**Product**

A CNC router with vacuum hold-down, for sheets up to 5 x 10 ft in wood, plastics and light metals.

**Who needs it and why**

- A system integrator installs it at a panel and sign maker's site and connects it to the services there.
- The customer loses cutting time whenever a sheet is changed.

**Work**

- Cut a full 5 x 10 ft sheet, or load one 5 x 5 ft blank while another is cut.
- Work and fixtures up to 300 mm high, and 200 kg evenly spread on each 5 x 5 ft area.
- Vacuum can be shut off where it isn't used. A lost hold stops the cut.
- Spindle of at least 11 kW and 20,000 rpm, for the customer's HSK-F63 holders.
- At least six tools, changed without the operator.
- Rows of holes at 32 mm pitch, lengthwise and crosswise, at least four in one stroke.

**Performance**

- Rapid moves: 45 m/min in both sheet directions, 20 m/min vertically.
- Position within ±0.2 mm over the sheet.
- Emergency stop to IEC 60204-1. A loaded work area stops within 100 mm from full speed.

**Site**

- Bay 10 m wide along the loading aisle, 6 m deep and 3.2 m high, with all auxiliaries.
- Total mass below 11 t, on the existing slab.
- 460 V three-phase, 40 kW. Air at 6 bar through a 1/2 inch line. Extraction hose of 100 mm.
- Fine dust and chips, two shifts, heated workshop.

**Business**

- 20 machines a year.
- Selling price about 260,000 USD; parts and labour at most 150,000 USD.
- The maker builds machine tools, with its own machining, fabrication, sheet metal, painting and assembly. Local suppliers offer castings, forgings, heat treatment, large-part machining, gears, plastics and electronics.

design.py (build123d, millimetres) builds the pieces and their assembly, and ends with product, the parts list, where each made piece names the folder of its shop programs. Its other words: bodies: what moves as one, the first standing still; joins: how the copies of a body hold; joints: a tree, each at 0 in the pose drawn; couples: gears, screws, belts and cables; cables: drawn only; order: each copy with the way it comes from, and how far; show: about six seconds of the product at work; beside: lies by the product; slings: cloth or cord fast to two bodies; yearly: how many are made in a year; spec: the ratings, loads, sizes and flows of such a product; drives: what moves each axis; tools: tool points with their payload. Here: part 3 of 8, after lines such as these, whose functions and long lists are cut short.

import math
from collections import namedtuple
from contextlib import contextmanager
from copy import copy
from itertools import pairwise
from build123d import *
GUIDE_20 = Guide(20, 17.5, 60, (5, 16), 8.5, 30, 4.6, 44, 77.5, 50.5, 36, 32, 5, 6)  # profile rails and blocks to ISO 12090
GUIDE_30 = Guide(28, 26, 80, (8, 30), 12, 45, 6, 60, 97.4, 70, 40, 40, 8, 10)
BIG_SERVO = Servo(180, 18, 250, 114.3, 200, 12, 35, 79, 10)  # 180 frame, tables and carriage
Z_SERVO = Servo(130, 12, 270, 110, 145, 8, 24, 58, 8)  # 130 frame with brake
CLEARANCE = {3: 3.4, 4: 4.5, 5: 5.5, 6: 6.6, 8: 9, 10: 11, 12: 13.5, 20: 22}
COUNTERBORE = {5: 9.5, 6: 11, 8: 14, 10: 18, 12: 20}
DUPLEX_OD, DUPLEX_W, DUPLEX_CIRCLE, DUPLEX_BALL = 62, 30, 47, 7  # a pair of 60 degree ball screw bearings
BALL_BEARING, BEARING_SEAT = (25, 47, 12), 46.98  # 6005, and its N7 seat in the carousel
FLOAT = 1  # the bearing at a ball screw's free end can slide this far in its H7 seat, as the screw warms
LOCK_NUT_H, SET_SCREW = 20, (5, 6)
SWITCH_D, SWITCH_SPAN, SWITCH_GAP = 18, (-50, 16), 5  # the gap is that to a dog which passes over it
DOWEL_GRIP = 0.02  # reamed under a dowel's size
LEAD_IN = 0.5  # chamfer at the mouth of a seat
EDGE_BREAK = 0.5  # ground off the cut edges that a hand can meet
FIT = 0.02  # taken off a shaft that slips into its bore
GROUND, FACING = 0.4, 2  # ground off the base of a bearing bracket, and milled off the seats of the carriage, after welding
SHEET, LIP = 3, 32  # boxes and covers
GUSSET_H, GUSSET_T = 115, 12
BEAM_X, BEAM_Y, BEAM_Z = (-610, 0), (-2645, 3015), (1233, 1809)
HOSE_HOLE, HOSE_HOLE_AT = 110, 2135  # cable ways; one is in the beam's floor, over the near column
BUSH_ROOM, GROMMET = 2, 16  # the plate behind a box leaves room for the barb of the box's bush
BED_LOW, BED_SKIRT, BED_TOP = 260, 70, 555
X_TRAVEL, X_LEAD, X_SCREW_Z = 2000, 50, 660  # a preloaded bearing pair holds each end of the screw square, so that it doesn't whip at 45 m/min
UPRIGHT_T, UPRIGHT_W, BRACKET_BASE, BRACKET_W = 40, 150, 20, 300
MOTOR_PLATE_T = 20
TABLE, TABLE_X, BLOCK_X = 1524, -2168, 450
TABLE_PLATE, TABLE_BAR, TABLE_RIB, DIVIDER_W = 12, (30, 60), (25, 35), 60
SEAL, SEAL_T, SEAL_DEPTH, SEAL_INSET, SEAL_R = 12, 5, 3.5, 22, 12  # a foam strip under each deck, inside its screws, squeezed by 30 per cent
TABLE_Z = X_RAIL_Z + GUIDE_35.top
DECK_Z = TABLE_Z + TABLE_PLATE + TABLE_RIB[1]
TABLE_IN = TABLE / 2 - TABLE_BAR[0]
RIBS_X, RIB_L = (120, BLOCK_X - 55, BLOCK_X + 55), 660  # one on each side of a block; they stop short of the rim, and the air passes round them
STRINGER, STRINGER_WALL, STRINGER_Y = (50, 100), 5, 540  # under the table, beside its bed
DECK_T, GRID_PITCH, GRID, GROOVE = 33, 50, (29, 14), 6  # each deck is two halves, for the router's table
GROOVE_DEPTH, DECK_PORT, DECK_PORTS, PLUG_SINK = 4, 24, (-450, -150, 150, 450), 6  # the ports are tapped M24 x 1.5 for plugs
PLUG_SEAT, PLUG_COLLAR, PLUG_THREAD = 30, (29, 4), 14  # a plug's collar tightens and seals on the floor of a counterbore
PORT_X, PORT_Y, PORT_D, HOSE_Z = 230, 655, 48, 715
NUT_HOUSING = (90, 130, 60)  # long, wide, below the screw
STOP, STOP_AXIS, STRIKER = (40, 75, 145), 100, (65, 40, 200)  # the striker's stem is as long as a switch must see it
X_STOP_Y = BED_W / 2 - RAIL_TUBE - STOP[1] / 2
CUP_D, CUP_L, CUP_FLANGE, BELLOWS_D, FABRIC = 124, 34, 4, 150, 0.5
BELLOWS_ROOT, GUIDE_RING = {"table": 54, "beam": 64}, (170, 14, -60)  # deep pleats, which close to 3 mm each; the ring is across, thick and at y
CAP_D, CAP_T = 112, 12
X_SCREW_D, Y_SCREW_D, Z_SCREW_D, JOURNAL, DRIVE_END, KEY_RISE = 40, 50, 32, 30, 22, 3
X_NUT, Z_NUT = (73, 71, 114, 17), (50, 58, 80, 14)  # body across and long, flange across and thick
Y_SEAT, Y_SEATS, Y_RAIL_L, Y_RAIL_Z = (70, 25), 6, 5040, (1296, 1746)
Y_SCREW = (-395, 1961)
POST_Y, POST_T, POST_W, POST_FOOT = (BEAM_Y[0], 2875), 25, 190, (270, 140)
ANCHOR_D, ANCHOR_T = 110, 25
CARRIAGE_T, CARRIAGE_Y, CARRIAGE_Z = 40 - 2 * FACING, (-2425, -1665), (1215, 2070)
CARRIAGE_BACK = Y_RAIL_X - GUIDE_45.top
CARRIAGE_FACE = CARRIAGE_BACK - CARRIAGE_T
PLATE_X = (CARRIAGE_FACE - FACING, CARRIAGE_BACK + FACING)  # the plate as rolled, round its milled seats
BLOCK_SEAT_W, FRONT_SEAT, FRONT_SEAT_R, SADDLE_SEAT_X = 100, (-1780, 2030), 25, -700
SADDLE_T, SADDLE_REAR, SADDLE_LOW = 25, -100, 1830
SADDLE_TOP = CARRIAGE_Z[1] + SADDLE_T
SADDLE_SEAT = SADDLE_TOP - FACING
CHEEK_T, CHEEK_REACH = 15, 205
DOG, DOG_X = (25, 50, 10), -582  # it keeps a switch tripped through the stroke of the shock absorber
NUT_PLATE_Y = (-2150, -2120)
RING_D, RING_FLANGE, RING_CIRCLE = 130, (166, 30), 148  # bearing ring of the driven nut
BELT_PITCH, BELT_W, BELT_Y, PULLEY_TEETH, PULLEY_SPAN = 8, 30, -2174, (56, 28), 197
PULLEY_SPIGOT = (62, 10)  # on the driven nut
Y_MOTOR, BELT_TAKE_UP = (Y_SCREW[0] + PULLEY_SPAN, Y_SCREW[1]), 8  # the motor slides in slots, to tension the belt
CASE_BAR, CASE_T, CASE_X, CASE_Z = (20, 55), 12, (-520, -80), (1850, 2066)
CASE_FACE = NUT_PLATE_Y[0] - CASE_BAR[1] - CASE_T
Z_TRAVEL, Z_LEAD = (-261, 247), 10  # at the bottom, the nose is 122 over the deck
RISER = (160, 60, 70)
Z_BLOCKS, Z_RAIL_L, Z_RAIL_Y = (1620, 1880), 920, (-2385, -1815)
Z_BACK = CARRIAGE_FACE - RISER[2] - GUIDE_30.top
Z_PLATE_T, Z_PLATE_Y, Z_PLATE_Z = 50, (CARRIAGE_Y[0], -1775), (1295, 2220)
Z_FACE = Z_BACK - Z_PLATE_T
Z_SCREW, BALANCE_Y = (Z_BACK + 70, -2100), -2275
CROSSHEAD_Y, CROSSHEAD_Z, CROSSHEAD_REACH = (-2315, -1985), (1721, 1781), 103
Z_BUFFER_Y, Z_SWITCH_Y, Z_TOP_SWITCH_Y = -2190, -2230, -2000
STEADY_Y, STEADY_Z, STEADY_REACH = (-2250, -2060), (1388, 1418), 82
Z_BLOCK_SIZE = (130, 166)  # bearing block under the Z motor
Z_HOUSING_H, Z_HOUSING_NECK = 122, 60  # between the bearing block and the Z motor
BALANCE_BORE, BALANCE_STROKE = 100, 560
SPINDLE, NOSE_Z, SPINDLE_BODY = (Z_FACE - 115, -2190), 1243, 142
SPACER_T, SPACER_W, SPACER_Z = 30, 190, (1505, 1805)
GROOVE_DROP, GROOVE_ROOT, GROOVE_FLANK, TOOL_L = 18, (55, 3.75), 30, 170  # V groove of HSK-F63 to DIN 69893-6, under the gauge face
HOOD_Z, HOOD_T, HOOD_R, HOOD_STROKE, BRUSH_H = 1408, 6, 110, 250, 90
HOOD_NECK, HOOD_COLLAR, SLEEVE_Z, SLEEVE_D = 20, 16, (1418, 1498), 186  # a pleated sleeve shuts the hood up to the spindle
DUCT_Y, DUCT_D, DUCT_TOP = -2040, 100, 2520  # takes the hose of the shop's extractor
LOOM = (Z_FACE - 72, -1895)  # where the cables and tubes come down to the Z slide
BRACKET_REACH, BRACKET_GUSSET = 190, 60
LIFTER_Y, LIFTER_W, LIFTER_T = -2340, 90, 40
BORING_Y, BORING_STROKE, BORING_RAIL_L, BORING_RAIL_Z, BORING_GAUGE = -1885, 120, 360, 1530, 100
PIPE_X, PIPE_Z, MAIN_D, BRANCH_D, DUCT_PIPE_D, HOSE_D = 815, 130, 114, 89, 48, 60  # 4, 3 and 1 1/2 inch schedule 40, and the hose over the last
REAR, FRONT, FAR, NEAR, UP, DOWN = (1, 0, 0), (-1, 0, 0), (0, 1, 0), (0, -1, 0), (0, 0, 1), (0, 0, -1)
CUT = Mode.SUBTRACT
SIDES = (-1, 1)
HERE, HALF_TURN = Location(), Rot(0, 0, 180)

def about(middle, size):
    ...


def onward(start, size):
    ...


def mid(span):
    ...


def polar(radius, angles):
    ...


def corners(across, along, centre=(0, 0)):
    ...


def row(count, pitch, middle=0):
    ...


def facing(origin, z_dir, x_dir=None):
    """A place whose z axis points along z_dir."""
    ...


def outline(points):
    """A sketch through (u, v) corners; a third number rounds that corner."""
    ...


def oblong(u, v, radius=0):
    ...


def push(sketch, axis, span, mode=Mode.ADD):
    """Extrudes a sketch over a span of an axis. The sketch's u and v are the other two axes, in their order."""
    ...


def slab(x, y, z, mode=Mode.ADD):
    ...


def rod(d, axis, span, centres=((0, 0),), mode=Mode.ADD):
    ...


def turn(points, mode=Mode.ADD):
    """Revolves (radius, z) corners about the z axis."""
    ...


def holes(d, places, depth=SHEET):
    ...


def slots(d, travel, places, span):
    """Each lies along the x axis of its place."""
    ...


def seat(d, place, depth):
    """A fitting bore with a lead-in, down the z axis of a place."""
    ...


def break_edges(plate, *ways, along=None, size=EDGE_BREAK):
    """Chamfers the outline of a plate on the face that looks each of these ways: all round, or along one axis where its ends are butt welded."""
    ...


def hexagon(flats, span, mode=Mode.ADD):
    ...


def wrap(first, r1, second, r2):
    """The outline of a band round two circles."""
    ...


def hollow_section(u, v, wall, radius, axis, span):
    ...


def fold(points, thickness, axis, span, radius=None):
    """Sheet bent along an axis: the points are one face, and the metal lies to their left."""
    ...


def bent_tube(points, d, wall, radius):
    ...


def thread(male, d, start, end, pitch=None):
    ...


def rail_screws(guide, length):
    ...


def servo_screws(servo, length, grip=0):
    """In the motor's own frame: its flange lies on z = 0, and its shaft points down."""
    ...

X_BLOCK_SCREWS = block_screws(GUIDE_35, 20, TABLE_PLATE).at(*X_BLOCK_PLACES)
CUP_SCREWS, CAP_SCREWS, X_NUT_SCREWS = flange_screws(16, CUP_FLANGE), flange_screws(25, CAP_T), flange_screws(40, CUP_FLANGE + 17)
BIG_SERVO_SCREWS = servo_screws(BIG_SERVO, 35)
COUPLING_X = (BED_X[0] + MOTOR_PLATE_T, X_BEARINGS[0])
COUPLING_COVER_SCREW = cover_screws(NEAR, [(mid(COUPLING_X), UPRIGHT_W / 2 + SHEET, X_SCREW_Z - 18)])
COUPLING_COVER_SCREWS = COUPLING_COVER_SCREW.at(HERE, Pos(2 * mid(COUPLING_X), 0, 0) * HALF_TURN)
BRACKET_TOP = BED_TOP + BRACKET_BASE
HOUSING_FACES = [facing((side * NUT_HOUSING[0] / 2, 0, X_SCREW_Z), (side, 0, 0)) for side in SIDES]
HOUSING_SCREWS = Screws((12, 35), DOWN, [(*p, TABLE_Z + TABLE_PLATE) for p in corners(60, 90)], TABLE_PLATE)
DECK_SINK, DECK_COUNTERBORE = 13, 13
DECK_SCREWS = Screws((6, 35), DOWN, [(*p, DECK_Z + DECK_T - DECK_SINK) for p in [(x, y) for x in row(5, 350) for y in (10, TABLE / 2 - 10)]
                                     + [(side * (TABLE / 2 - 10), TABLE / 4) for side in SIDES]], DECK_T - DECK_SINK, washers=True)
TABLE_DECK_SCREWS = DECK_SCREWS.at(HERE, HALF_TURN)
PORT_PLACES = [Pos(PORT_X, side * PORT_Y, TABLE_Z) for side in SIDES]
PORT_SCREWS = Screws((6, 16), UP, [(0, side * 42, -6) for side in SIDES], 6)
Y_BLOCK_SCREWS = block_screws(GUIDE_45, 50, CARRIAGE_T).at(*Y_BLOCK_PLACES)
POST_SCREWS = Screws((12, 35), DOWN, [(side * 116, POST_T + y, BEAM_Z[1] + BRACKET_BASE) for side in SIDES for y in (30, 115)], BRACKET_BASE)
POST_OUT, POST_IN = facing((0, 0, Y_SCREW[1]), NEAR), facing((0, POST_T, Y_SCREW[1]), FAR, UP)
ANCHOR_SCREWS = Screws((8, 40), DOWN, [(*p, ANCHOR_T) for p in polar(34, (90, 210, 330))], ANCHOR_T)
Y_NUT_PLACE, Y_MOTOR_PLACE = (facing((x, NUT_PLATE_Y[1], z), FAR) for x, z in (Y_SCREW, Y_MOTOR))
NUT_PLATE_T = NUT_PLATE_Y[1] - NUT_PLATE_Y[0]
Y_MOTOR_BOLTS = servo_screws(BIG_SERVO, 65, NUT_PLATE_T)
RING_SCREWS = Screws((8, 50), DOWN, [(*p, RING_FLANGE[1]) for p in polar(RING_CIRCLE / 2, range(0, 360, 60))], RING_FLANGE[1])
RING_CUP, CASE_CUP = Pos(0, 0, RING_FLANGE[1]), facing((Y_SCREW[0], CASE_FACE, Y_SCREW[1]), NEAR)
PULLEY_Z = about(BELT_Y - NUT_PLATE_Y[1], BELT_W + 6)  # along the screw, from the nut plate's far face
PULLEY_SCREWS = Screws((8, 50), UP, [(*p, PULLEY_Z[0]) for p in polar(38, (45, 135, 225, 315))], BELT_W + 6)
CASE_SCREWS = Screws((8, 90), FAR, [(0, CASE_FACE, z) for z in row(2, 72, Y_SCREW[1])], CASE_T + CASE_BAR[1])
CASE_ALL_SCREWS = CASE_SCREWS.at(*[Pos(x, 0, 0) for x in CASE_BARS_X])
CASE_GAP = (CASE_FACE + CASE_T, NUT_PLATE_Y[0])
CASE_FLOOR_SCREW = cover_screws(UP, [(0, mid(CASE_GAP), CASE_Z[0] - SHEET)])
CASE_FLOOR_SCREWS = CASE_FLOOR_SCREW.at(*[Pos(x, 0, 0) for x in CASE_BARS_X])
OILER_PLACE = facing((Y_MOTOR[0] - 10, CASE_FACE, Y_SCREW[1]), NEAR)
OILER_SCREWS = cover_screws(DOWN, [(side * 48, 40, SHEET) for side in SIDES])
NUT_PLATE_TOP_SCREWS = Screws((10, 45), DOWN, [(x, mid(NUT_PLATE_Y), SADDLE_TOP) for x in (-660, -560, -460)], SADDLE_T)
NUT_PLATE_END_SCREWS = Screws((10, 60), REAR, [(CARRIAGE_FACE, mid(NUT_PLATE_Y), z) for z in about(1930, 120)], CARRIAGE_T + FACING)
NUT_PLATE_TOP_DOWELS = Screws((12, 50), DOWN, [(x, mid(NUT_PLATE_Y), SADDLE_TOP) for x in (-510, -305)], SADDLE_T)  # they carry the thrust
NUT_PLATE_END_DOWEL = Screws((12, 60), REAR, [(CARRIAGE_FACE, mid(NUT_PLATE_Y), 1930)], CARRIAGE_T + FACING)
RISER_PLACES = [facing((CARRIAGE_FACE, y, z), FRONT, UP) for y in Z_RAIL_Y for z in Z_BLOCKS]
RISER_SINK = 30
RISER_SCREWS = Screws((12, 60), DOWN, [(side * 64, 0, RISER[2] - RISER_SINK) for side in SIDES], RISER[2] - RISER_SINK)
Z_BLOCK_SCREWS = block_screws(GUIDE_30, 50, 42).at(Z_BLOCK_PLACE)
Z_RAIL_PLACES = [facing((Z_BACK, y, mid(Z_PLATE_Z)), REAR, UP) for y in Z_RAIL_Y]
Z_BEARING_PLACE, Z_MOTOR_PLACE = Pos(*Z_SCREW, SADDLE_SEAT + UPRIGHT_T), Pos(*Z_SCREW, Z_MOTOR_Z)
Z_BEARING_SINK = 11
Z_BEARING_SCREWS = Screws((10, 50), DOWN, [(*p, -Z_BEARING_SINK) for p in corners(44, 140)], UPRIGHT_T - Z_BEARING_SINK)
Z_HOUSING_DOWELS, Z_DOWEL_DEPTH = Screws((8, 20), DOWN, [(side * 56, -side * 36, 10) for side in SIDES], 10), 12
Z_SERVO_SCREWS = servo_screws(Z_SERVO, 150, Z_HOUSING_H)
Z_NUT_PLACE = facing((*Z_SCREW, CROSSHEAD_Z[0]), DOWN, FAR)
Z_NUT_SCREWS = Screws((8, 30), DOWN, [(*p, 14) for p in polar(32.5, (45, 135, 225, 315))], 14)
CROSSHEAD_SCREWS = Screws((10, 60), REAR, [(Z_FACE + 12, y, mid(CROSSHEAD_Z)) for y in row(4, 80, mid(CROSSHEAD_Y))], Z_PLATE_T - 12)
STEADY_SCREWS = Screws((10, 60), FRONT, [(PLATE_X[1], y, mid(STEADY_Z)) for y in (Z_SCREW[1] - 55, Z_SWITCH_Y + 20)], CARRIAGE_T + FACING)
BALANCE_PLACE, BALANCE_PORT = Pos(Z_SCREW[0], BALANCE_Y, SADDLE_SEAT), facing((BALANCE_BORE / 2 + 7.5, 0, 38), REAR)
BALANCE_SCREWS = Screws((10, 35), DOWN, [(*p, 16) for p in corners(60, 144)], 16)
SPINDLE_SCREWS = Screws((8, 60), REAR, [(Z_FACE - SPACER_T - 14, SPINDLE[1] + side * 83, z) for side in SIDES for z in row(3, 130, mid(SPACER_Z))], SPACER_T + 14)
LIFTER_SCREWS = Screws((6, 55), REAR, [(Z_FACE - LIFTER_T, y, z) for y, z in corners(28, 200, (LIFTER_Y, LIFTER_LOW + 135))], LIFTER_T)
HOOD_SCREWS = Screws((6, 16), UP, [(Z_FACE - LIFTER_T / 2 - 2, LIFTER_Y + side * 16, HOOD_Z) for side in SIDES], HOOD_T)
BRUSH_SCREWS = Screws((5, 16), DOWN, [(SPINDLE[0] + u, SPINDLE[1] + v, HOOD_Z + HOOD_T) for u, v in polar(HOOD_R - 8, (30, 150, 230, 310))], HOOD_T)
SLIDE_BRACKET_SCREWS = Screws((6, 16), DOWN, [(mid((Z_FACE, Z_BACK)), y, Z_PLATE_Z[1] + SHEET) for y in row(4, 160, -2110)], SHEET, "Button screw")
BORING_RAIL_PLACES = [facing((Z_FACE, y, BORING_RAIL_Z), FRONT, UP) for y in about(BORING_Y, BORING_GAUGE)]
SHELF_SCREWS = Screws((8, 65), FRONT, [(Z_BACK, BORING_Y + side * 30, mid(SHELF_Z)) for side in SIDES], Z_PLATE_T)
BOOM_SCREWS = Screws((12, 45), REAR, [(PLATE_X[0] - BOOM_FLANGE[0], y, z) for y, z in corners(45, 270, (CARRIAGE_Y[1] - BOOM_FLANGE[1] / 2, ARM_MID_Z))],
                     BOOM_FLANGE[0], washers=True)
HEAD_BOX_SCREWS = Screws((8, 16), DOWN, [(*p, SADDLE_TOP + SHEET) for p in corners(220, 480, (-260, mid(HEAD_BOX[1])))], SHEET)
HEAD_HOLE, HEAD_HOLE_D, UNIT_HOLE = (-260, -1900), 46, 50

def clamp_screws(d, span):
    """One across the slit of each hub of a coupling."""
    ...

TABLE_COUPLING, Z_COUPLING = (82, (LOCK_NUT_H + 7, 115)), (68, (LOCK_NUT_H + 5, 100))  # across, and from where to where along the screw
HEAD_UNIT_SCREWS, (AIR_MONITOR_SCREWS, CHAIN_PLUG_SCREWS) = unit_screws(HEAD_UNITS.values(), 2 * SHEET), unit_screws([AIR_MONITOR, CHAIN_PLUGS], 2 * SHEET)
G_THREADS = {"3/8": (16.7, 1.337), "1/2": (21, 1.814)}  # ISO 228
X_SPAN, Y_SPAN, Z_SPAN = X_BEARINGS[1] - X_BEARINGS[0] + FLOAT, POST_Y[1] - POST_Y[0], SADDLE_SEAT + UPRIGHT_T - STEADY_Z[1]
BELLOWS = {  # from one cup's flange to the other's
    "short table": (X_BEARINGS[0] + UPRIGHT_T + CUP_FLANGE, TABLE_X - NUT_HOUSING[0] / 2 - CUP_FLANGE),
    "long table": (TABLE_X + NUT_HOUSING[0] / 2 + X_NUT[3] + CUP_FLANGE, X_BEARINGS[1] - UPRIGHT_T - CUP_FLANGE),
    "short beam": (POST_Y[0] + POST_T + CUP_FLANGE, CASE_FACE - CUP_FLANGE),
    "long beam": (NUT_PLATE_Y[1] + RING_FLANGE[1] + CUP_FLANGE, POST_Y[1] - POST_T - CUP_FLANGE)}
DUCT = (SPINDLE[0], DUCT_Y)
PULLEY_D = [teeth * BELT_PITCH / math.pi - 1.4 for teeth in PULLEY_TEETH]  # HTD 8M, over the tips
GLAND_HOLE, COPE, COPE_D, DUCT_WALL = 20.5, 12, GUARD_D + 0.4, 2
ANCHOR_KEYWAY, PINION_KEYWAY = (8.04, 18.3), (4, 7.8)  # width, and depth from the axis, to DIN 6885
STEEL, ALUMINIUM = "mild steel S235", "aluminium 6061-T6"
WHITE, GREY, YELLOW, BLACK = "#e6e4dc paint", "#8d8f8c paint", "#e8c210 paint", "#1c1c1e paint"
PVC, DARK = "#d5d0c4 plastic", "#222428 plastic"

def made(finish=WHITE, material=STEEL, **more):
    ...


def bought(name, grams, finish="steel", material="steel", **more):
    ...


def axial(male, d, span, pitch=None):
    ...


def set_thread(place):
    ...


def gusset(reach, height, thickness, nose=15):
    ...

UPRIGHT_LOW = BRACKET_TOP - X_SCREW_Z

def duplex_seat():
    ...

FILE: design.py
@made()
def make_motor_plate():
    half = BIG_SERVO.flange / 2 + 10
    with BuildPart() as part:
        push(outline([(-half, UPRIGHT_LOW), (half, UPRIGHT_LOW), (half, half, 20), (-half, half, 20)]), "z", (-MOTOR_PLATE_T, 0))
        seat(BIG_SERVO.pilot, HERE, MOTOR_PLATE_T)
        BIG_SERVO_SCREWS.tap(MOTOR_PLATE_T)
    return part.part


@made()
def make_motor_bracket_cheek():
    with BuildPart() as part:
        slab(COUPLING_X, about(0, CHEEK_T), (BRACKET_TOP, X_SCREW_Z))
        COUPLING_COVER_SCREW.at(Pos(0, (CHEEK_T - UPRIGHT_W) / 2, 0)).tap(CHEEK_T)
    return part.part


@made()
def make_coupling_cover():
    half, low, top = UPRIGHT_W / 2, X_SCREW_Z - 35, X_SCREW_Z + 62
    with BuildPart() as part:
        fold([(-half, low), (-half, top), (half, top), (half, low)], SHEET, "x", (COUPLING_X[0] + 3, COUPLING_X[1] - 3))
        COUPLING_COVER_SCREWS.clear()
    return part.part


@made("blackened steel")
def make_bearing_cap():
    """Its face holds the outer rings against their shoulder; a foil shim sets the grip, and is left out"""
    with BuildPart() as part:
        turn([(27, 0), (CAP_D / 2, 0), (CAP_D / 2, CAP_T - 1), (CAP_D / 2 - 1, CAP_T), (27, CAP_T)])
        CAP_SCREWS.clear()
    return part.part


@made("blackened steel")
def make_floating_cap():
    """Its recess leaves the outer rings of the rear bearing pair free to slide"""
    recess, deep = DUPLEX_OD / 2 + 1, 2 * FLOAT
    with BuildPart() as part:
        turn([(27, deep), (recess, deep), (recess, 0), (CAP_D / 2, 0), (CAP_D / 2, CAP_T - 1), (CAP_D / 2 - 1, CAP_T), (27, CAP_T)])
        CAP_SCREWS.clear()
    return part.part


@made("aluminium", ALUMINIUM)
def make_bellows_cup():
    """The collar of a bellows and its clamp are pushed up to the shoulder."""
    rim, inside = CUP_D / 2, CUP_D / 2 - 6
    with BuildPart() as part:
        turn([(28, 0), (rim + 2, 0), (rim + 2, CUP_FLANGE), (rim, CUP_FLANGE), (rim, CUP_L - 1), (rim - 1, CUP_L), (inside, CUP_L), (inside, CUP_FLANGE),
              (28, CUP_FLANGE)])
        CUP_SCREWS.clear()
    return part.part


def pleat(length, pleats, collar, seat_d, root_d, crest_d):
    """A bellows with a collar at each end; it has fewer pleats here than as sold"""
    neck = (seat_d - FIT) / 2
    folds = [(crest_d / 2 - 2 if k % 2 else root_d / 2, collar + (length - 2 * collar) * k / (2 * pleats)) for k in range(1, 2 * pleats)]
    inside = [(neck, 0), (neck, collar), *folds, (neck, length - collar), (neck, length)]
    turn(inside + [(r + (FABRIC if r == neck else 2), z) for r, z in inside[::-1]])


def bellows(name, pleats, guide_ring=None):
    (start, end), root = BELLOWS[name], BELLOWS_ROOT[name.split()[1]]
    with BuildPart() as part:
        pleat(end - start, pleats, CUP_L - CUP_FLANGE, CUP_D, root, BELLOWS_D)
        if guide_ring:
            d, thick, at = guide_ring
            low, high = about(at - start, thick)
            turn([(root / 2, low), (d / 2, low), (d / 2, high), (root / 2, high)])
    return part.part


def bellows_part(axis, length, closed, grams):
    return bought(f"round pleated bellows {BELLOWS_ROOT[axis]} x {BELLOWS_D}, collars {CUP_D}, {length} extended, {closed} closed, with guide bushes", grams,
                  "black fabric", "fabric")


@bellows_part("table", 2500, 200, 1400)
def make_short_table_bellows():
    return bellows("short table", 14)


@bellows_part("table", 2600, 210, 1450)
def make_long_table_bellows():
    return bellows("long table", 48)


@bellows_part("beam", 4700, 310, 2600)
def make_short_beam_bellows():
    return bellows("short beam", 16)


@bellows_part("beam", 5100, 350, 2800)
def make_long_beam_bellows():
    return bellows("long beam", 88, GUIDE_RING)


def hose_clamp(seat_d, band):
    inside = seat_d + 2 * FABRIC - 3 * FIT
    with BuildPart() as part:
        rod(inside + 1.6, "z", band)
        slab(onward(inside / 2 - 1, 11), about(0, 20), band)  # the worm's housing
        rod(7, "y", (10, 18), [(inside / 2 + 5.5, mid(band))])
        rod(inside, "z", band, mode=CUT)
    return part.part


@bought("worm-drive hose clamp DIN 3017, 110 to 130 x 12", 45, "stainless steel", "stainless steel")
def make_bellows_clamp():
    return hose_clamp(CUP_D, onward(CUP_FLANGE, 12))


def key(d, width, span, play=0, mode=Mode.ADD):
    """A parallel key to DIN 6885 on a shaft along z, or its keyway."""
    slab((0, d / 2 + KEY_RISE + 4 * play), about(0, width + play), span, mode)


def driven_end(d, span, reach):
    """A screw's thread, with the journal, lock nut thread and keyed end that stand out of its fixed bearing."""
    rod(d, "z", span)
    rod(JOURNAL - FIT, "z", (-DUPLEX_W, 0))
    rod(JOURNAL, "z", (0, LOCK_NUT_H + 2))
    rod(DRIVE_END, "z", (0, reach))
    key(DRIVE_END, 6, (LOCK_NUT_H + 8, reach - 2))


def lock_threads(*spans):
    return [axial(True, JOURNAL, span, 1.5) for span in spans]


def ball_nut(size, d, screws):
    with BuildPart() as part:
        rod(size[0] - FIT, "z", (-size[1], 0))
        rod(size[2], "z", (0, size[3]))
        rod(d + 0.1, "z", (-size[1], size[3]), mode=CUT)
        screws.clear()
    return part.part


TABLE_SCREW, BEAM_SCREW, LIFT_SCREW = "ground ball screw 40 x 50 with nut", "ground ball screw 50 x 50 with driven nut and bearing ring", "ground ball screw 32 x 10 with nut"


@bought(TABLE_SCREW, 28000, material="bearing steel", threads=lock_threads((0, LOCK_NUT_H + 2), (-X_SPAN, -X_SPAN - LOCK_NUT_H - 2)))
def make_table_screw():
    with BuildPart() as part:
        driven_end(X_SCREW_D, (DUPLEX_W - X_SPAN, -DUPLEX_W), 72)
        rod(JOURNAL - FIT, "z", onward(-X_SPAN, DUPLEX_W))
        rod(JOURNAL, "z", onward(-X_SPAN, -LOCK_NUT_H - 2))
    return part.part


@bought(TABLE_SCREW, 2500, material="bearing steel")
def make_table_nut():
    return ball_nut(X_NUT, X_SCREW_D, X_NUT_SCREWS)


@made("aluminium", ALUMINIUM)
def make_nut_housing():
    span = about(0, NUT_HOUSING[0])
    with BuildPart() as part:
        slab(span, about(0, NUT_HOUSING[1]), (X_SCREW_Z - NUT_HOUSING[2], TABLE_Z))
        seat(X_NUT[0], HOUSING_FACES[1], NUT_HOUSING[0])
        CUP_SCREWS.at(HOUSING_FACES[0]).tap()
        X_NUT_SCREWS.at(HOUSING_FACES[1]).tap()
        HOUSING_SCREWS.tap()
    return part.part


def coupling(d, span, servo, split):
    """Two slit clamping hubs and a disc pack; both bores have keyways."""
    screws = clamp_screws(d, span)
    with BuildPart() as part:
        rod(d, "z", span)
        for bore, width, half in ((DRIVE_END, 6, (span[0], split)), (servo.shaft, servo.key, (split, span[1]))):
            rod(bore, "z", half, mode=CUT)
            key(bore, width, half, 0.04, CUT)
        for hub in (onward(span[0], 30), onward(span[1], -30)):
            slab((-d, 0), about(0, 2), hub, CUT)
        screws.sink(d / 2)
        screws.tap(d / 2)
    return part.part


@bought("clamping disc coupling 82, bores 22 and 35", 1200, "aluminium", "aluminium", threads=clamp_screws(*TABLE_COUPLING).threads())
def make_table_coupling():
    return coupling(*TABLE_COUPLING, BIG_SERVO, 74)


@bought("clamping disc coupling 68, bores 22 and 24", 700, "aluminium", "aluminium", threads=clamp_screws(*Z_COUPLING).threads())
def make_z_coupling():
    return coupling(*Z_COUPLING, Z_SERVO, 62)


SOCKETS, PLUG_L, PLUG_LAP = ((40, 1.5), (23, 1)), 40, 8  # round connectors M40 for power and M23 for the encoder


def socket_places(servo):
    half, body = servo.flange / 2, servo.length - 50
    return [facing((x, 0, z), REAR) for x, z in ((half + 35, body - 35), (half + 10, body + 25))]


def socket_threads(servo):
    return [thread(True, d, place.position, (place * Pos(0, 0, -PLUG_LAP)).position, pitch) for (d, pitch), place in zip(SOCKETS, socket_places(servo))]

def round_plug(d, cable_d):
    """A coupling ring, a body and a gland."""
    with BuildPart() as part:
        turn([(d / 2, -PLUG_LAP), (d / 2 + 3, -PLUG_LAP), (d / 2 + 3, 10), (d / 2 - 1, 12), (d / 2 - 1, 28), (cable_d / 2 + 3, 30), (cable_d / 2 + 3, PLUG_L),
              (cable_d / 2, PLUG_L), (cable_d / 2, 0), (d / 2, 0)])
    return part.part


@bought("keyed power plug M40, 4 + 2 poles, 70 A", 260, "nickel", "zinc", threads=[axial(False, SOCKETS[0][0], (-PLUG_LAP, 0), SOCKETS[0][1])])
def make_power_plug():
    return round_plug(SOCKETS[0][0], 15)


@bought("keyed signal plug M23, 12 poles", 70, "nickel", "zinc", threads=[axial(False, SOCKETS[1][0], (-PLUG_LAP, 0), SOCKETS[1][1])])
def make_encoder_plug():
    return round_plug(SOCKETS[1][0], 9)


def servo_case(servo):
    half, body = servo.flange / 2, servo.length - 50
    screws = servo_screws(servo, 0)
    with BuildPart() as part:
        push(oblong((-half, half), (-half, half), 12), "z", (0, body))
        for u, v in corners(2 * half, 2 * half):
            slab(about(u, 0.38 * servo.flange), about(v, 0.38 * servo.flange), (servo.thick, body), CUT)
        rod(0.6 * servo.flange, "z", (body, servo.length))  # encoder
        rod(servo.pilot - FIT, "z", (-3, 0))
        for (d, _), place in zip(SOCKETS, socket_places(servo)):
            rod(d, "x", (0, place.position.X), [(0, place.position.Z)])
        rod(half + 1, "z", (20, body - 20), mode=CUT)
        rod(servo.shaft + 0.1, "z", (-3, 20), mode=CUT)
        screws.clear()
    return part.part


def servo_rotor(servo):
    with BuildPart() as part:
        rod(servo.flange / 2, "z", (20.1, servo.length - 70.1))
        rod(servo.shaft, "z", (-servo.reach, 21))
        key(servo.shaft, servo.key, (2 - servo.reach, -30))
    return part.part


TABLE_SERVO = "AC servo motor 200 V 3 kW 19 N m, absolute encoder"
BEAM_SERVO = "AC servo motor 200 V 4 kW 19 N m, absolute encoder"
LIFT_SERVO = "AC servo motor 200 V 3 kW 12 N m, 24 V brake, absolute encoder"


@bought(TABLE_SERVO, 14000, BLACK, threads=socket_threads(BIG_SERVO))
def make_table_motor():
    return servo_case(BIG_SERVO)


@bought(TABLE_SERVO, 5000)
def make_table_motor_rotor():
    return servo_rotor(BIG_SERVO)


@bought(BEAM_SERVO, 16000, BLACK, threads=socket_threads(BIG_SERVO))
def make_carriage_motor():
    return servo_case(BIG_SERVO)


@bought(BEAM_SERVO, 5500)
def make_carriage_motor_rotor():
    return servo_rotor(BIG_SERVO)


@bought(LIFT_SERVO, 10500, BLACK, threads=socket_threads(Z_SERVO))
def make_z_motor():
    return servo_case(Z_SERVO)


@bought(LIFT_SERVO, 3000)
def make_z_motor_rotor():
    return servo_rotor(Z_SERVO)


# ---------------------------------------------------------------- pieces: tables
TABLE_FLOOR = TABLE_Z + TABLE_PLATE
BAR_Z = (DECK_Z - TABLE_BAR[1], DECK_Z)


@made()
def make_table_plate():
    with BuildPart() as part:
        slab((-TABLE_IN, TABLE_IN), (-TABLE_IN, TABLE_IN), (TABLE_Z, TABLE_FLOOR))
        holes(PORT_D, PORT_PLACES, TABLE_PLATE)
        PORT_SCREWS.at(*PORT_PLACES).tap(TABLE_PLATE)
        X_BLOCK_SCREWS.clear()
        HOUSING_SCREWS.clear()
    return part.part


def table_bar(x, y, z):
    with BuildPart() as part:
        slab(x, y, z)
        TABLE_DECK_SCREWS.tap()
    return part.part


@made()
def make_table_side_bar():
    return table_bar(about(0, TABLE), (TABLE_IN, TABLE / 2), BAR_Z)


@made()
def make_table_end_bar():
    return table_bar((TABLE_IN, TABLE / 2), (-TABLE_IN, TABLE_IN), BAR_Z)


@made()
def make_zone_divider():
    return table_bar((-TABLE_IN, TABLE_IN), about(0, DIVIDER_W), (TABLE_FLOOR, DECK_Z))


@made()
def make_table_rib():
    with BuildPart() as part:
        slab(about(0, TABLE_RIB[0]), onward(DIVIDER_W / 2, RIB_L), (TABLE_FLOOR, DECK_Z))
    return part.part


@made()
def make_table_stringer():
    with BuildPart() as part:
        hollow_section(about(0, STRINGER[0]), onward(TABLE_Z - STRINGER[1], STRINGER[1]), STRINGER_WALL, 2 * STRINGER_WALL, "x", (-TABLE_IN, TABLE_IN))
    return part.part


@made()
def make_table_striker():
    """Its stem meets the shock absorbers, and its foot passes over the switches."""
    stem, thick, head = STRIKER
    flank = [(stem / 2, BED_TOP + SWITCH_SPAN[1] + SWITCH_GAP), (stem / 2, BED_TOP + STOP[2] + 10), (head / 2, TABLE_Z - 15), (head / 2, TABLE_Z)]
    with BuildPart() as part:
        push(outline(flank + [(-x, z) for x, z in flank[::-1]]), "y", about(X_STOP_Y, thick))
    return part.part


GRID_X, GRID_Y = row(GRID[0], GRID_PITCH), row(GRID[1], GRID_PITCH, TABLE / 4)
DECK_PORT_Y = GRID_Y[GRID[1] // 2]


SEAL_RUN = (TABLE - 2 * SEAL_INSET, TABLE / 2 - 2 * SEAL_INSET)


def seal_ring():
    with BuildSketch() as sketch:
        with Locations((0, TABLE / 4)):
            for grow, mode in ((SEAL, Mode.ADD), (-SEAL, CUT)):
                RectangleRounded(SEAL_RUN[0] + grow, SEAL_RUN[1] + grow, SEAL_R + grow / 2, mode=mode)
    return sketch.sketch


@bought("closed-cell foam strip 12 x 5, joined to a ring", 40, "black rubber", "foam")
def make_deck_seal():
    with BuildPart() as part:
        push(seal_ring(), "z", onward(DECK_Z + SEAL_DEPTH, -SEAL_T))
    return part.part


@made("#77787a plastic", "phenolic laminate")
def make_grid_deck():
    """The machine skims it with its own spindle. The user lays foam cord in the grid, round the work, and plugs the ports outside it."""
    top = DECK_Z + DECK_T
    with BuildPart() as part:
        slab(about(0, TABLE), (0, TABLE / 2), (DECK_Z, top))
        DECK_SCREWS.clear()
        DECK_SCREWS.bore(DECK_COUNTERBORE, (-DECK_SCREWS.washer, DECK_SINK))
        push(seal_ring(), "z", onward(DECK_Z, SEAL_DEPTH), CUT)
        push(oblong(about(0, GRID_X[-1] - GRID_X[0] + GROOVE), about(TABLE / 4, GRID_Y[-1] - GRID_Y[0] + GROOVE), GROOVE / 2), "z", onward(top, -GROOVE_DEPTH), CUT)
        with Locations((0, TABLE / 4, top - GROOVE_DEPTH / 2)), GridLocations(GRID_PITCH, GRID_PITCH, GRID[0] - 1, GRID[1] - 1):
            Box(GRID_PITCH - GROOVE, GRID_PITCH - GROOVE, GROOVE_DEPTH)  # lands between the grooves
        for d, deep in ((DECK_PORT, DECK_T), (PLUG_SEAT, PLUG_SINK + PLUG_COLLAR[1])):
            rod(d, "z", onward(top, -deep), [(x, DECK_PORT_Y) for x in DECK_PORTS], CUT)
    return part.part


@bought("screw plug M24 x 1.5 with collar and hexagon socket, form of DIN 908", 9, DARK, "PA6",
        threads=[axial(True, DECK_PORT, onward(-PLUG_COLLAR[1], -PLUG_THREAD), 1.5)])
def make_port_plug():
    rim, under, tip = PLUG_COLLAR[0] / 2, -PLUG_COLLAR[1], -PLUG_COLLAR[1] - PLUG_THREAD
    with BuildPart() as part:
        turn([(0, tip), (DECK_PORT / 2 - 1, tip), (DECK_PORT / 2, tip + 1), (DECK_PORT / 2, under), (rim, under), (rim, 0), (0, 0)])
        hexagon(12, (-8, 0), CUT)
    return part.part


@bought("flanged hose elbow, 1 1/2 inch, with O-ring", 350, PVC, "PVC")
def make_table_elbow():
    drop = HOSE_Z - TABLE_Z
    with BuildPart() as part:
        bent_tube([(0, 0, 0), (0, 0, drop), (-110, 0, drop)], HOSE_D, (HOSE_D - PORT_D) / 2, 40)
        push(oblong(about(0, 70), about(0, 110), 20), "z", (-6, 0))
        rod(PORT_D, "z", (-6, 0), mode=CUT)
        PORT_SCREWS.clear()
    return part.part


# ---------------------------------------------------------------- pieces: drive of the carriage
@made()
def make_screw_post():
    half, top = POST_W / 2, Y_SCREW[1] + 85
    with BuildPart() as part:
        with BuildSketch(Plane.XZ):
            with BuildLine():
                Polyline((half, top - 22), (half, BEAM_Z[1]), (-half, BEAM_Z[1]), (-half, top - 22))
                ThreePointArc((-half, top - 22), (0, top), (half, top - 22))
            make_face()
        extrude(amount=POST_T, dir=FAR)
        holes(JOURNAL + 8, [POST_IN], POST_T)
        ANCHOR_SCREWS.at(POST_OUT).tap(POST_T)
        CUP_SCREWS.at(POST_IN).tap()
    return part.part


@made()
def make_post_foot():
    with BuildPart() as part:
        push(oblong(about(0, POST_FOOT[0]), onward(POST_T, POST_FOOT[1]), 8), "z", onward(BEAM_Z[1], BRACKET_BASE))
        POST_SCREWS.clear()
    return part.part


@made()
def make_post_gusset():
    return gusset(POST_FOOT[1] - 10, 170, GUSSET_T)


@made("zinc steel")
def make_screw_anchor():
    """The lock nut stretches the screw against it, and its keyway stops the screw from turning."""
    with BuildPart() as part:
        turn([(JOURNAL / 2 + 0.5, 0), (ANCHOR_D / 2, 0), (ANCHOR_D / 2, ANCHOR_T - 2), (ANCHOR_D / 2 - 2, ANCHOR_T), (JOURNAL / 2, ANCHOR_T), (JOURNAL / 2, 0.5)])
        slab((0, ANCHOR_KEYWAY[1]), about(0, ANCHOR_KEYWAY[0]), (0, ANCHOR_T), CUT)
        ANCHOR_SCREWS.clear()
    return part.part


SCREW_END = ANCHOR_T + LOCK_NUT_H + 3


@bought(BEAM_SCREW, 82000, material="bearing steel", threads=lock_threads((ANCHOR_T, SCREW_END), (-Y_SPAN - ANCHOR_T, -Y_SPAN - SCREW_END)))
def make_beam_screw():
    with BuildPart() as part:
        rod(Y_SCREW_D, "z", (POST_T + 6 - Y_SPAN, -POST_T - 6))
        rod(JOURNAL - FIT, "z", (-Y_SPAN - ANCHOR_T, ANCHOR_T))
        for span in ((ANCHOR_T, SCREW_END), (-Y_SPAN - SCREW_END, -Y_SPAN - ANCHOR_T)):
            rod(JOURNAL, "z", span)
        key(JOURNAL, 8, (2, ANCHOR_T - 2))
    return part.part


@bought(BEAM_SCREW, 4200, material="bearing steel", threads=CUP_SCREWS.at(RING_CUP).threads())
def make_nut_bearing_ring():
    outside = (RING_D - 0.15) / 2  # it is lined up with the screw before its flange is drawn tight
    with BuildPart() as part:
        turn([(50, -NUT_PLATE_T), (outside, -NUT_PLATE_T), (outside, 0), (RING_FLANGE[0] / 2, 0), (RING_FLANGE[0] / 2, RING_FLANGE[1]), (28, RING_FLANGE[1]),
              (28, 12), (50, 12)])
        RING_SCREWS.clear()
        CUP_SCREWS.at(RING_CUP).tap()
    return part.part


@bought(BEAM_SCREW, 2600, material="bearing steel", threads=PULLEY_SCREWS.threads())
def make_driven_nut():
    with BuildPart() as part:
        rod(99.9, "z", (PULLEY_Z[1], 11.9))
        rod(PULLEY_SPIGOT[0] - FIT, "z", onward(PULLEY_Z[1], -PULLEY_SPIGOT[1]))
        rod(Y_SCREW_D + 0.1, "z", (PULLEY_Z[0], 12), mode=CUT)
        PULLEY_SCREWS.tap()
    return part.part


def pulley(teeth, d, flange):
    """The two pulleys have their flanges on opposite sides."""
    rod(d, "z", PULLEY_Z)
    rod(5.2, "z", PULLEY_Z, polar(d / 2 - 0.9, [360 * k / teeth for k in range(teeth)]), CUT)
    rod(d + 8, "z", flange)


@bought("timing pulley 56-8M-30, bore 62 H7", 1300, "aluminium", "aluminium")
def make_nut_pulley():
    with BuildPart() as part:
        pulley(PULLEY_TEETH[0], PULLEY_D[0], onward(PULLEY_Z[0], 2))
        seat(PULLEY_SPIGOT[0], Pos(0, 0, PULLEY_Z[1]), PULLEY_Z[1] - PULLEY_Z[0])
        PULLEY_SCREWS.clear()
    return part.part


PULLEY_SET_PLACE = facing((BIG_SERVO.shaft / 2 + KEY_RISE + SET_SCREW[1], 0, mid(PULLEY_Z)), REAR)  # the set screw bears on the key


@bought("timing pulley 28-8M-30, bore 35 with keyway and set screw hole", 780, threads=set_thread(PULLEY_SET_PLACE))
def make_motor_pulley():
    with BuildPart() as part:
        pulley(PULLEY_TEETH[1], PULLEY_D[1], onward(PULLEY_Z[1], -2))
        rod(BIG_SERVO.shaft + 0.04, "z", PULLEY_Z, mode=CUT)
        holes(SET_SCREW[0], [PULLEY_SET_PLACE], 10)
        key(BIG_SERVO.shaft, BIG_SERVO.key, PULLEY_Z, 0.04, CUT)
    return part.part


@bought("timing belt 736-8M-30", 130, "black rubber", "rubber", flexible=True)
def make_belt():
    span = about(mid(PULLEY_Z), BELT_W)
    with BuildPart() as part:
        for back, mode in ((2.4, Mode.ADD), (0, CUT)):
            push(wrap((0, 0), PULLEY_D[0] / 2 + back, (PULLEY_SPAN, 0), PULLEY_D[1] / 2 + back), "z", span, mode)
    return part.part


@made(WHITE, ALUMINIUM)
def make_nut_plate():
    with BuildPart() as part:
        slab((PLATE_X[1], CASE_X[1]), NUT_PLATE_Y, (SADDLE_LOW, CARRIAGE_Z[1]))
        seat(RING_D, Y_NUT_PLACE, NUT_PLATE_T)
        slots(BIG_SERVO.pilot + 0.2, BELT_TAKE_UP, [Y_MOTOR_PLACE], (-NUT_PLATE_T, 0))
        slots(CLEARANCE[BIG_SERVO.screw], BELT_TAKE_UP, Y_MOTOR_BOLTS.at(Y_MOTOR_PLACE).places, (-Y_MOTOR_BOLTS.grip, 0))
        for screws in (RING_SCREWS.at(Y_NUT_PLACE), CASE_ALL_SCREWS):
            screws.tap(NUT_PLATE_T)
        NUT_PLATE_TOP_SCREWS.tap()
        NUT_PLATE_END_SCREWS.tap()
        for dowels in (NUT_PLATE_TOP_DOWELS, NUT_PLATE_END_DOWEL):
            dowels.ream_blind(dowels.d - DOWEL_GRIP, dowels.length - dowels.grip + 3)
    return part.part


@made(WHITE, ALUMINIUM)
def make_belt_case_bar():
    with BuildPart() as part:
        slab(about(0, CASE_BAR[0]), CASE_GAP, CASE_Z)
        CASE_SCREWS.clear()
        CASE_FLOOR_SCREW.tap()
    return part.part


@made()
def make_belt_case_floor():
    with BuildPart() as part:
        slab(CASE_X, CASE_GAP, onward(CASE_Z[0], -SHEET))
        CASE_FLOOR_SCREWS.clear()
    return part.part


@made(WHITE, ALUMINIUM)
def make_belt_case_plate():
    with BuildPart() as part:
        push(oblong(CASE_X, CASE_Z, 3), "y", onward(CASE_FACE, CASE_T))
        holes(Y_SCREW_D + 6, [CASE_CUP], CASE_T)
        CASE_ALL_SCREWS.clear()
        CUP_SCREWS.at(CASE_CUP).tap(CASE_T)
        OILER_SCREWS.at(OILER_PLACE).tap(CASE_T)
    return part.part


@bought("air-operated oiler, 0.6 litre", 1600, "#d98a1c plastic", "PC")
def make_oiler():
    with BuildPart() as part:
        slab(about(0, 116), (25, 55), (0, SHEET))
        push(oblong(about(0, 76), (0, 76), 12), "y", (-95, 55))
        rod(44, "y", (55, 85), [(0, 38)])
        OILER_SCREWS.clear()
    return part.part


# ---------------------------------------------------------------- pieces: carriage and Z drive
@made()
def make_carriage_plate():
    """Its seats are milled after welding: two behind for the beam's blocks, and one in front for the risers and the steady."""
    (y0, _), (z0, _), (y1, z1) = CARRIAGE_Y, CARRIAGE_Z, FRONT_SEAT
    with BuildPart() as part:
        slab(PLATE_X, CARRIAGE_Y, CARRIAGE_Z)
        break_edges(part, FRONT, REAR, size=FACING + EDGE_BREAK)  # the edges are still broken when the seats have been milled
        for z in Y_RAIL_Z:
            slab((CARRIAGE_BACK, PLATE_X[1]), CARRIAGE_Y, about(z, BLOCK_SEAT_W), CUT)
        push(outline([(y0, z0), (y1, z0), (y1, z1, FRONT_SEAT_R), (y0, z1)]), "x", (PLATE_X[0], CARRIAGE_FACE), CUT)
        for screws in (Y_BLOCK_SCREWS, NUT_PLATE_END_SCREWS, STEADY_SCREWS):
            screws.clear()
        RISER_SCREWS.at(*RISER_PLACES).tap()
        BOOM_SCREWS.tap(PLATE_X[1] - PLATE_X[0])
        NUT_PLATE_END_DOWEL.ream()
    return part.part


@made()
def make_saddle():
    """The seat of the Z bearing and the balance cylinder is milled after welding, square to the carriage plate."""
    (y0, y1), tongue, front, edge = CARRIAGE_Y, (BALANCE_Y - 90, Z_TOP_SWITCH_Y + 25), Z_BACK + 5, PLATE_X[0]
    span = CARRIAGE_Z[1], SADDLE_TOP
    with BuildPart() as part:
        push(outline([(edge, y0), (SADDLE_REAR, y0, 20), (SADDLE_REAR, y1, 20), (edge, y1), (edge, tongue[1]), (front, tongue[1], 6), (front, tongue[0], 6),
                      (edge, tongue[0])]), "z", span)
        break_edges(part, UP, size=FACING + EDGE_BREAK)
        break_edges(part, DOWN)
        slab((front, SADDLE_SEAT_X), CARRIAGE_Y, (SADDLE_SEAT, SADDLE_TOP), CUT)
        rod(46, "z", span, [Z_SCREW, (Z_SCREW[0], BALANCE_Y)], CUT)
        rod(HEAD_HOLE_D + BUSH_ROOM, "z", span, [HEAD_HOLE], CUT)
        for d, y in ((8, Z_BUFFER_Y), (SWITCH_D, Z_TOP_SWITCH_Y)):
            rod(d, "z", span, [(Z_SCREW[0], y)], CUT)
        NUT_PLATE_TOP_SCREWS.clear()
        NUT_PLATE_TOP_DOWELS.ream()
        for screws in (Z_BEARING_SCREWS.at(Z_BEARING_PLACE), BALANCE_SCREWS.at(BALANCE_PLACE), HEAD_BOX_SCREWS, *HEAD_UNIT_SCREWS):
            screws.tap(SADDLE_T)
    return part.part


@made()
def make_carriage_cheek():
    back, tip = PLATE_X[1], PLATE_X[1] + CHEEK_REACH
    with BuildPart() as part:
        push(outline([(back, SADDLE_LOW), (tip - 70, SADDLE_LOW), (tip, SADDLE_LOW + 50), (tip, CARRIAGE_Z[1]), (back, CARRIAGE_Z[1])]), "y", about(0, CHEEK_T))
    return part.part


@made()
def make_switch_dog():
    with BuildPart() as part:
        slab(about(DOG_X, DOG[0]), about(0, DOG[1]), onward(SADDLE_LOW, DOG[2]))
    return part.part


@made("aluminium", ALUMINIUM)
def make_riser():
    with BuildPart() as part:
        slab(about(0, RISER[0]), about(0, RISER[1]), (0, RISER[2]))
        RISER_SCREWS.sink(RISER_SINK)
        Z_BLOCK_SCREWS.sink(RISER[2] - Z_BLOCK_SCREWS.grip)
    return part.part


@made("blackened steel")
def make_z_bearing_block():
    with BuildPart() as part:
        push(oblong(*(about(0, size) for size in Z_BLOCK_SIZE), 8), "z", (-UPRIGHT_T, 0))
        duplex_seat()
        CAP_SCREWS.tap()
        Z_BEARING_SCREWS.sink(Z_BEARING_SINK)
        Z_SERVO_SCREWS.at(Pos(0, 0, Z_HOUSING_H)).tap()
        Z_HOUSING_DOWELS.ream_blind(Z_HOUSING_DOWELS.d - DOWEL_GRIP, Z_DOWEL_DEPTH)
    return part.part


@made("aluminium", ALUMINIUM)
def make_z_motor_housing():
    """It is dowelled to the bearing block, takes the motor's pilot and covers the coupling; a key reaches the clamp screws through its side."""
    side, low = about(0, Z_SERVO.flange), Z_HOUSING_H - Z_HOUSING_NECK
    screws = Z_SERVO_SCREWS.at(Pos(0, 0, Z_HOUSING_H))
    with BuildPart() as part:
        slab(side, side, (0, Z_HOUSING_H))
        seat(Z_SERVO.pilot, Pos(0, 0, Z_HOUSING_H), Z_HOUSING_NECK)
        rod(CAP_D + 2, "z", (0, low), mode=CUT)
        screws.clear()
        screws.bore(COUNTERBORE[6], onward(-screws.grip, low))
        Z_HOUSING_DOWELS.ream_blind(Z_HOUSING_DOWELS.d + FIT, Z_DOWEL_DEPTH, 1)
        clamp_screws(*Z_COUPLING).bore(COUNTERBORE[6], (0, Z_SERVO.flange))
    return part.part


@bought(LIFT_SCREW, 4400, material="bearing steel", threads=lock_threads((0, LOCK_NUT_H + 2)))
def make_z_screw():
    with BuildPart() as part:
        driven_end(Z_SCREW_D, (-Z_SPAN, -DUPLEX_W), 60)
        rod(JOURNAL + 10, "z", onward(-DUPLEX_W, -8))  # the shoulder for the fixed bearing
        rod(BALL_BEARING[0] + 0.01, "z", onward(-Z_SPAN, -BALL_BEARING[2] - 2))  # k5
    return part.part


@bought(LIFT_SCREW, 950, material="bearing steel")
def make_z_nut():
    return ball_nut(Z_NUT, Z_SCREW_D, Z_NUT_SCREWS)


ROD_THREAD = 35


@made("aluminium", ALUMINIUM)
def make_crosshead():
    with BuildPart() as part:
        slab(onward(Z_BACK, CROSSHEAD_REACH), CROSSHEAD_Y, CROSSHEAD_Z)
        seat(Z_NUT[0], Z_NUT_PLACE, CROSSHEAD_Z[1] - CROSSHEAD_Z[0])
        rod(20, "z", CROSSHEAD_Z, [(Z_SCREW[0], BALANCE_Y)], CUT)
        Z_NUT_SCREWS.at(Z_NUT_PLACE).tap()
        CROSSHEAD_SCREWS.tap()
    return part.part


@made("aluminium", ALUMINIUM)
def make_steady_block():
    with BuildPart() as part:
        slab(onward(CARRIAGE_FACE, -STEADY_REACH), STEADY_Y, STEADY_Z)
        seat(BALL_BEARING[1], Pos(*Z_SCREW, STEADY_Z[1]), BALL_BEARING[2] + FLOAT)
        for d, y in ((42, Z_SCREW[1]), (8, Z_BUFFER_Y), (SWITCH_D, Z_SWITCH_Y)):
            rod(d, "z", STEADY_Z, [(Z_SCREW[0], y)], CUT)
        STEADY_SCREWS.tap()
    return part.part


BALANCE = "low-friction air cylinder 100 x 560, front flange"
BALANCE_ROD = CROSSHEAD_Z[1] - SADDLE_SEAT
BALANCE_L = BALANCE_STROKE + 145


def pipe_thread(male, size, place, depth):
    d, pitch = G_THREADS[size]
    return thread(male, d, place.position, (place * Pos(0, 0, -depth)).position, pitch)


@bought(BALANCE, 7900, "chrome", "aluminium", threads=[pipe_thread(False, "1/2", BALANCE_PORT, 16)])
def make_balance_cylinder():
    cap = about(0, BALANCE_BORE + 15)
    with BuildPart() as part:
        push(oblong(cap, about(0, 170), 8), "z", (0, 16))
        for span in ((16, 60), (BALANCE_L - 40, BALANCE_L)):
            push(oblong(cap, cap, 10), "z", span)
        rod(BALANCE_BORE + 8, "z", (60, BALANCE_L - 40))
        rod(10, "z", (60, BALANCE_L - 40), corners(89, 89))  # tie rods
        rod(BALANCE_BORE, "z", (60, BALANCE_L - 40), mode=CUT)
        rod(25.1, "z", (0, 60), mode=CUT)
        holes(G_THREADS["1/2"][0], [BALANCE_PORT], 16)
        rod(14, "z", (BALANCE_PORT.position.Z, 60), [(BALANCE_PORT.position.X - 18, 0)], CUT)
        BALANCE_SCREWS.clear()
    return part.part


@bought(BALANCE, 3400, "chrome", threads=[axial(True, 20, onward(BALANCE_ROD, -ROD_THREAD), 1.5)])
def make_balance_rod():
    piston = 60 - Z_TRAVEL[0] + 26
    with BuildPart() as part:
        rod(20, "z", onward(BALANCE_ROD, -ROD_THREAD))
        rod(25, "z", (BALANCE_ROD, piston))
        rod(BALANCE_BORE - 0.1, "z", onward(piston, 45))
    return part.part


BALANCE_INLET = 75


@bought("precision regulator G1/2, 4000 l/min, relieving 1500 l/min, with nipple and silencer", 900, "#9a9da0 paint", "aluminium",
        threads=[pipe_thread(True, "1/2", HERE, 12)])
def make_balance_regulator():
    """It holds 2.4 bar at the cylinder's port whichever way the slide runs"""
    body = (15, BALANCE_INLET)
    with BuildPart() as part:
        rod(G_THREADS["1/2"][0], "z", (-12, body[0]))
        push(oblong(about(0, 60), body, 6), "y", about(0, 60))
        rod(44, "y", (30, 110), [(0, mid(body))])
        rod(24, "x", (-85, -30), [(0, mid(body))])
    return part.part


# ---------------------------------------------------------------- pieces: Z slide, spindle, hood and boring block
@made("aluminium", ALUMINIUM)
def make_z_plate():
    with BuildPart() as part:
        slab((Z_FACE, Z_BACK), Z_PLATE_Y, Z_PLATE_Z)
        for screws in (rail_screws(GUIDE_30, Z_RAIL_L).at(*Z_RAIL_PLACES), rail_screws(GUIDE_20, BORING_RAIL_L).at(*BORING_RAIL_PLACES), SPINDLE_SCREWS,
                       LIFTER_SCREWS, SLIDE_BRACKET_SCREWS):
            screws.tap()
        CROSSHEAD_SCREWS.sink(Z_PLATE_T - CROSSHEAD_SCREWS.grip)
        SHELF_SCREWS.clear()
    return part.part


@made(BLACK)
def make_slide_bracket():
    """One bush guides the dust duct; the cables and tubes are tied in the other."""
    span = onward(Z_PLATE_Z[1], SHEET)
    with BuildPart() as part:
        push(oblong((Z_FACE - BRACKET_REACH, Z_BACK), (Z_PLATE_Y[0], LOOM[1] + 75), 5), "z", span)
        rod(HOSE_HOLE, "z", span, [DUCT, LOOM], CUT)
        SLIDE_BRACKET_SCREWS.clear()
        break_edges(part, UP, DOWN)
    return part.part

@made(BLACK)
def make_slide_bracket_gusset():
    return gusset(BRACKET_REACH - 5, BRACKET_GUSSET, SHEET)


@made("aluminium", ALUMINIUM)
def make_spindle_spacer():
    with BuildPart() as part:
        slab(onward(Z_FACE, -SPACER_T), about(SPINDLE[1], SPACER_W), SPACER_Z)
        SPINDLE_SCREWS.clear()
    return part.part


MOTOR_SPINDLE = "liquid-cooled motor spindle 13 kW 24000 rpm, HSK-63F, with drawbar and sensors"
SPINDLE_Z = (NOSE_Z + 5, 1320, 1502, 1810, 1890)  # nose, front bearings, motor, release cylinder, top
TAPER, TAPER_GRIP = [(19, 0), (17.75, 25)], 0.02  # hollow taper of HSK-F63 to DIN 69893-6, and its interference when drawn home


@bought(MOTOR_SPINDLE, 27000, "aluminium", "aluminium")
def make_spindle():
    with BuildPart() as part:
        for d, span in zip((90, 135, 135, 110), pairwise(SPINDLE_Z)):
            rod(d, "z", span, [SPINDLE])
        rod(SPINDLE_BODY, "z", onward(SPINDLE_Z[2], -HOOD_NECK), [SPINDLE])  # collar for the hood's sleeve, and its shoulder
        rod(SPINDLE_BODY + 4, "z", onward(SPINDLE_Z[2], -CUP_FLANGE), [SPINDLE])
        push(oblong(*(about(middle, SPINDLE_BODY) for middle in SPINDLE), 14), "z", SPINDLE_Z[2:4])
        slab((SPINDLE[0] + SPINDLE_BODY / 2, Z_FACE - SPACER_T), about(SPINDLE[1], SPACER_W), SPACER_Z)
        rod(65.1, "z", (SPINDLE_Z[0], SPINDLE_Z[2]), [SPINDLE], CUT)
        rod(81, "z", (SPINDLE_Z[2], SPINDLE_Z[3] - 100), [SPINDLE], CUT)
        SPINDLE_SCREWS.clear()
    return part.part


@bought(MOTOR_SPINDLE, 9000)
def make_spindle_shaft():
    core = SPINDLE_Z[2] + 0.1 - NOSE_Z, SPINDLE_Z[3] - 100.1 - NOSE_Z
    with BuildPart() as part:
        turn([*[(r - TAPER_GRIP / 2, z) for r, z in TAPER], (TAPER[1][0], 28), (0, 28), (0, core[1]), (40, core[1]), (40, core[0]), (32.5, core[0]), (32.5, 0)])
    return part.part


BIT_D, COLLET_END, BIT_GRIP = 12.7, -100, 40


def groove_flank(radius):
    """Half the width of a holder's V groove at that radius."""
    return GROOVE_ROOT[1] / 2 + (radius - GROOVE_ROOT[0] / 2) * math.tan(math.radians(GROOVE_FLANK))


@bought("collet chuck HSK-63F ER32", 1150, "blackened steel")
def make_tool_holder():
    groove = [(r, side * groove_flank(r) - GROOVE_DROP) for side, radii in ((1, (31.5, GROOVE_ROOT[0] / 2)), (-1, (GROOVE_ROOT[0] / 2, 31.5))) for r in radii]
    with BuildPart() as part:
        turn([(0, 8), (14, 8), (14, 25), *TAPER[::-1], (31.5, 0), *groove, (31.5, -26), (20, -26), (20, COLLET_END + 24), (25, COLLET_END + 24),
              (25, COLLET_END, 3), (0, COLLET_END)])
        rod(BIT_D - 0.03, "z", onward(COLLET_END, BIT_GRIP), mode=CUT)  # the collet, closed
    return part.part


def flutes(d, span, hand=1):
    """Two straight gashes, each leaving a bevelled edge; a right-hand tool cuts clockwise as seen from its shank."""
    for side in SIDES:
        push(outline([(side * u * d, -hand * side * v * d) for u, v in ((0.1, 0.03), (0.6, -0.04), (0.6, 0.6), (0.1, 0.6))]), "z", span, CUT)


@bought("carbide-tipped router bit 12.7, two flutes", 90)
def make_router_bit():
    with BuildPart() as part:
        rod(BIT_D, "z", (-TOOL_L, COLLET_END + BIT_GRIP))
        flutes(BIT_D, onward(-TOOL_L, 50))
    return part.part


HOOD_OUTLINE = (SPINDLE, HOOD_R, DUCT, DUCT_D / 2 + 13)


@made(BLACK)
def make_hood_plate():
    span = onward(HOOD_Z, HOOD_T)
    with BuildPart() as part:
        push(wrap(*HOOD_OUTLINE), "z", span)
        push(oblong((Z_FACE - LIFTER_T - 25, Z_FACE - 7), (LIFTER_Y - LIFTER_W / 2, SPINDLE[1]), 6), "z", span)
        rod(SPINDLE_BODY - 2 * DUCT_WALL, "z", span, [SPINDLE], CUT)
        rod(DUCT_D - 2 * DUCT_WALL, "z", span, [DUCT], CUT)
        HOOD_SCREWS.clear()
        BRUSH_SCREWS.clear()
    return part.part


@made(BLACK)
def make_dust_duct():
    with BuildPart() as part:
        rod(DUCT_D, "z", (HOOD_Z + HOOD_T, DUCT_TOP))
        rod(DUCT_D - 2 * DUCT_WALL, "z", (HOOD_Z + HOOD_T, DUCT_TOP), mode=CUT)
    return part.part


@made(BLACK)
def make_hood_neck():
    """The sleeve and its clamp are pushed down to the shoulder."""
    rim, inside = SPINDLE_BODY / 2, SPINDLE_BODY / 2 - DUCT_WALL
    with BuildPart() as part:
        turn([(inside, 0), (rim + 2, 0), (rim + 2, CUP_FLANGE), (rim, CUP_FLANGE), (rim, HOOD_NECK - LEAD_IN), (rim - LEAD_IN, HOOD_NECK), (inside, HOOD_NECK)])
    return part.part


@bought("round pleated bellows 142 x 186, 340 extended, 70 closed", 220, "black fabric", "fabric")
def make_hood_sleeve():
    with BuildPart() as part:
        pleat(SLEEVE_Z[1] - SLEEVE_Z[0], 5, HOOD_COLLAR, SPINDLE_BODY, SPINDLE_BODY + 2, SLEEVE_D)
    return part.part


@bought("worm-drive hose clamp DIN 3017, 130 to 150 x 12", 50, "stainless steel", "stainless steel")
def make_hood_clamp():
    return hose_clamp(SPINDLE_BODY, (0, 12))
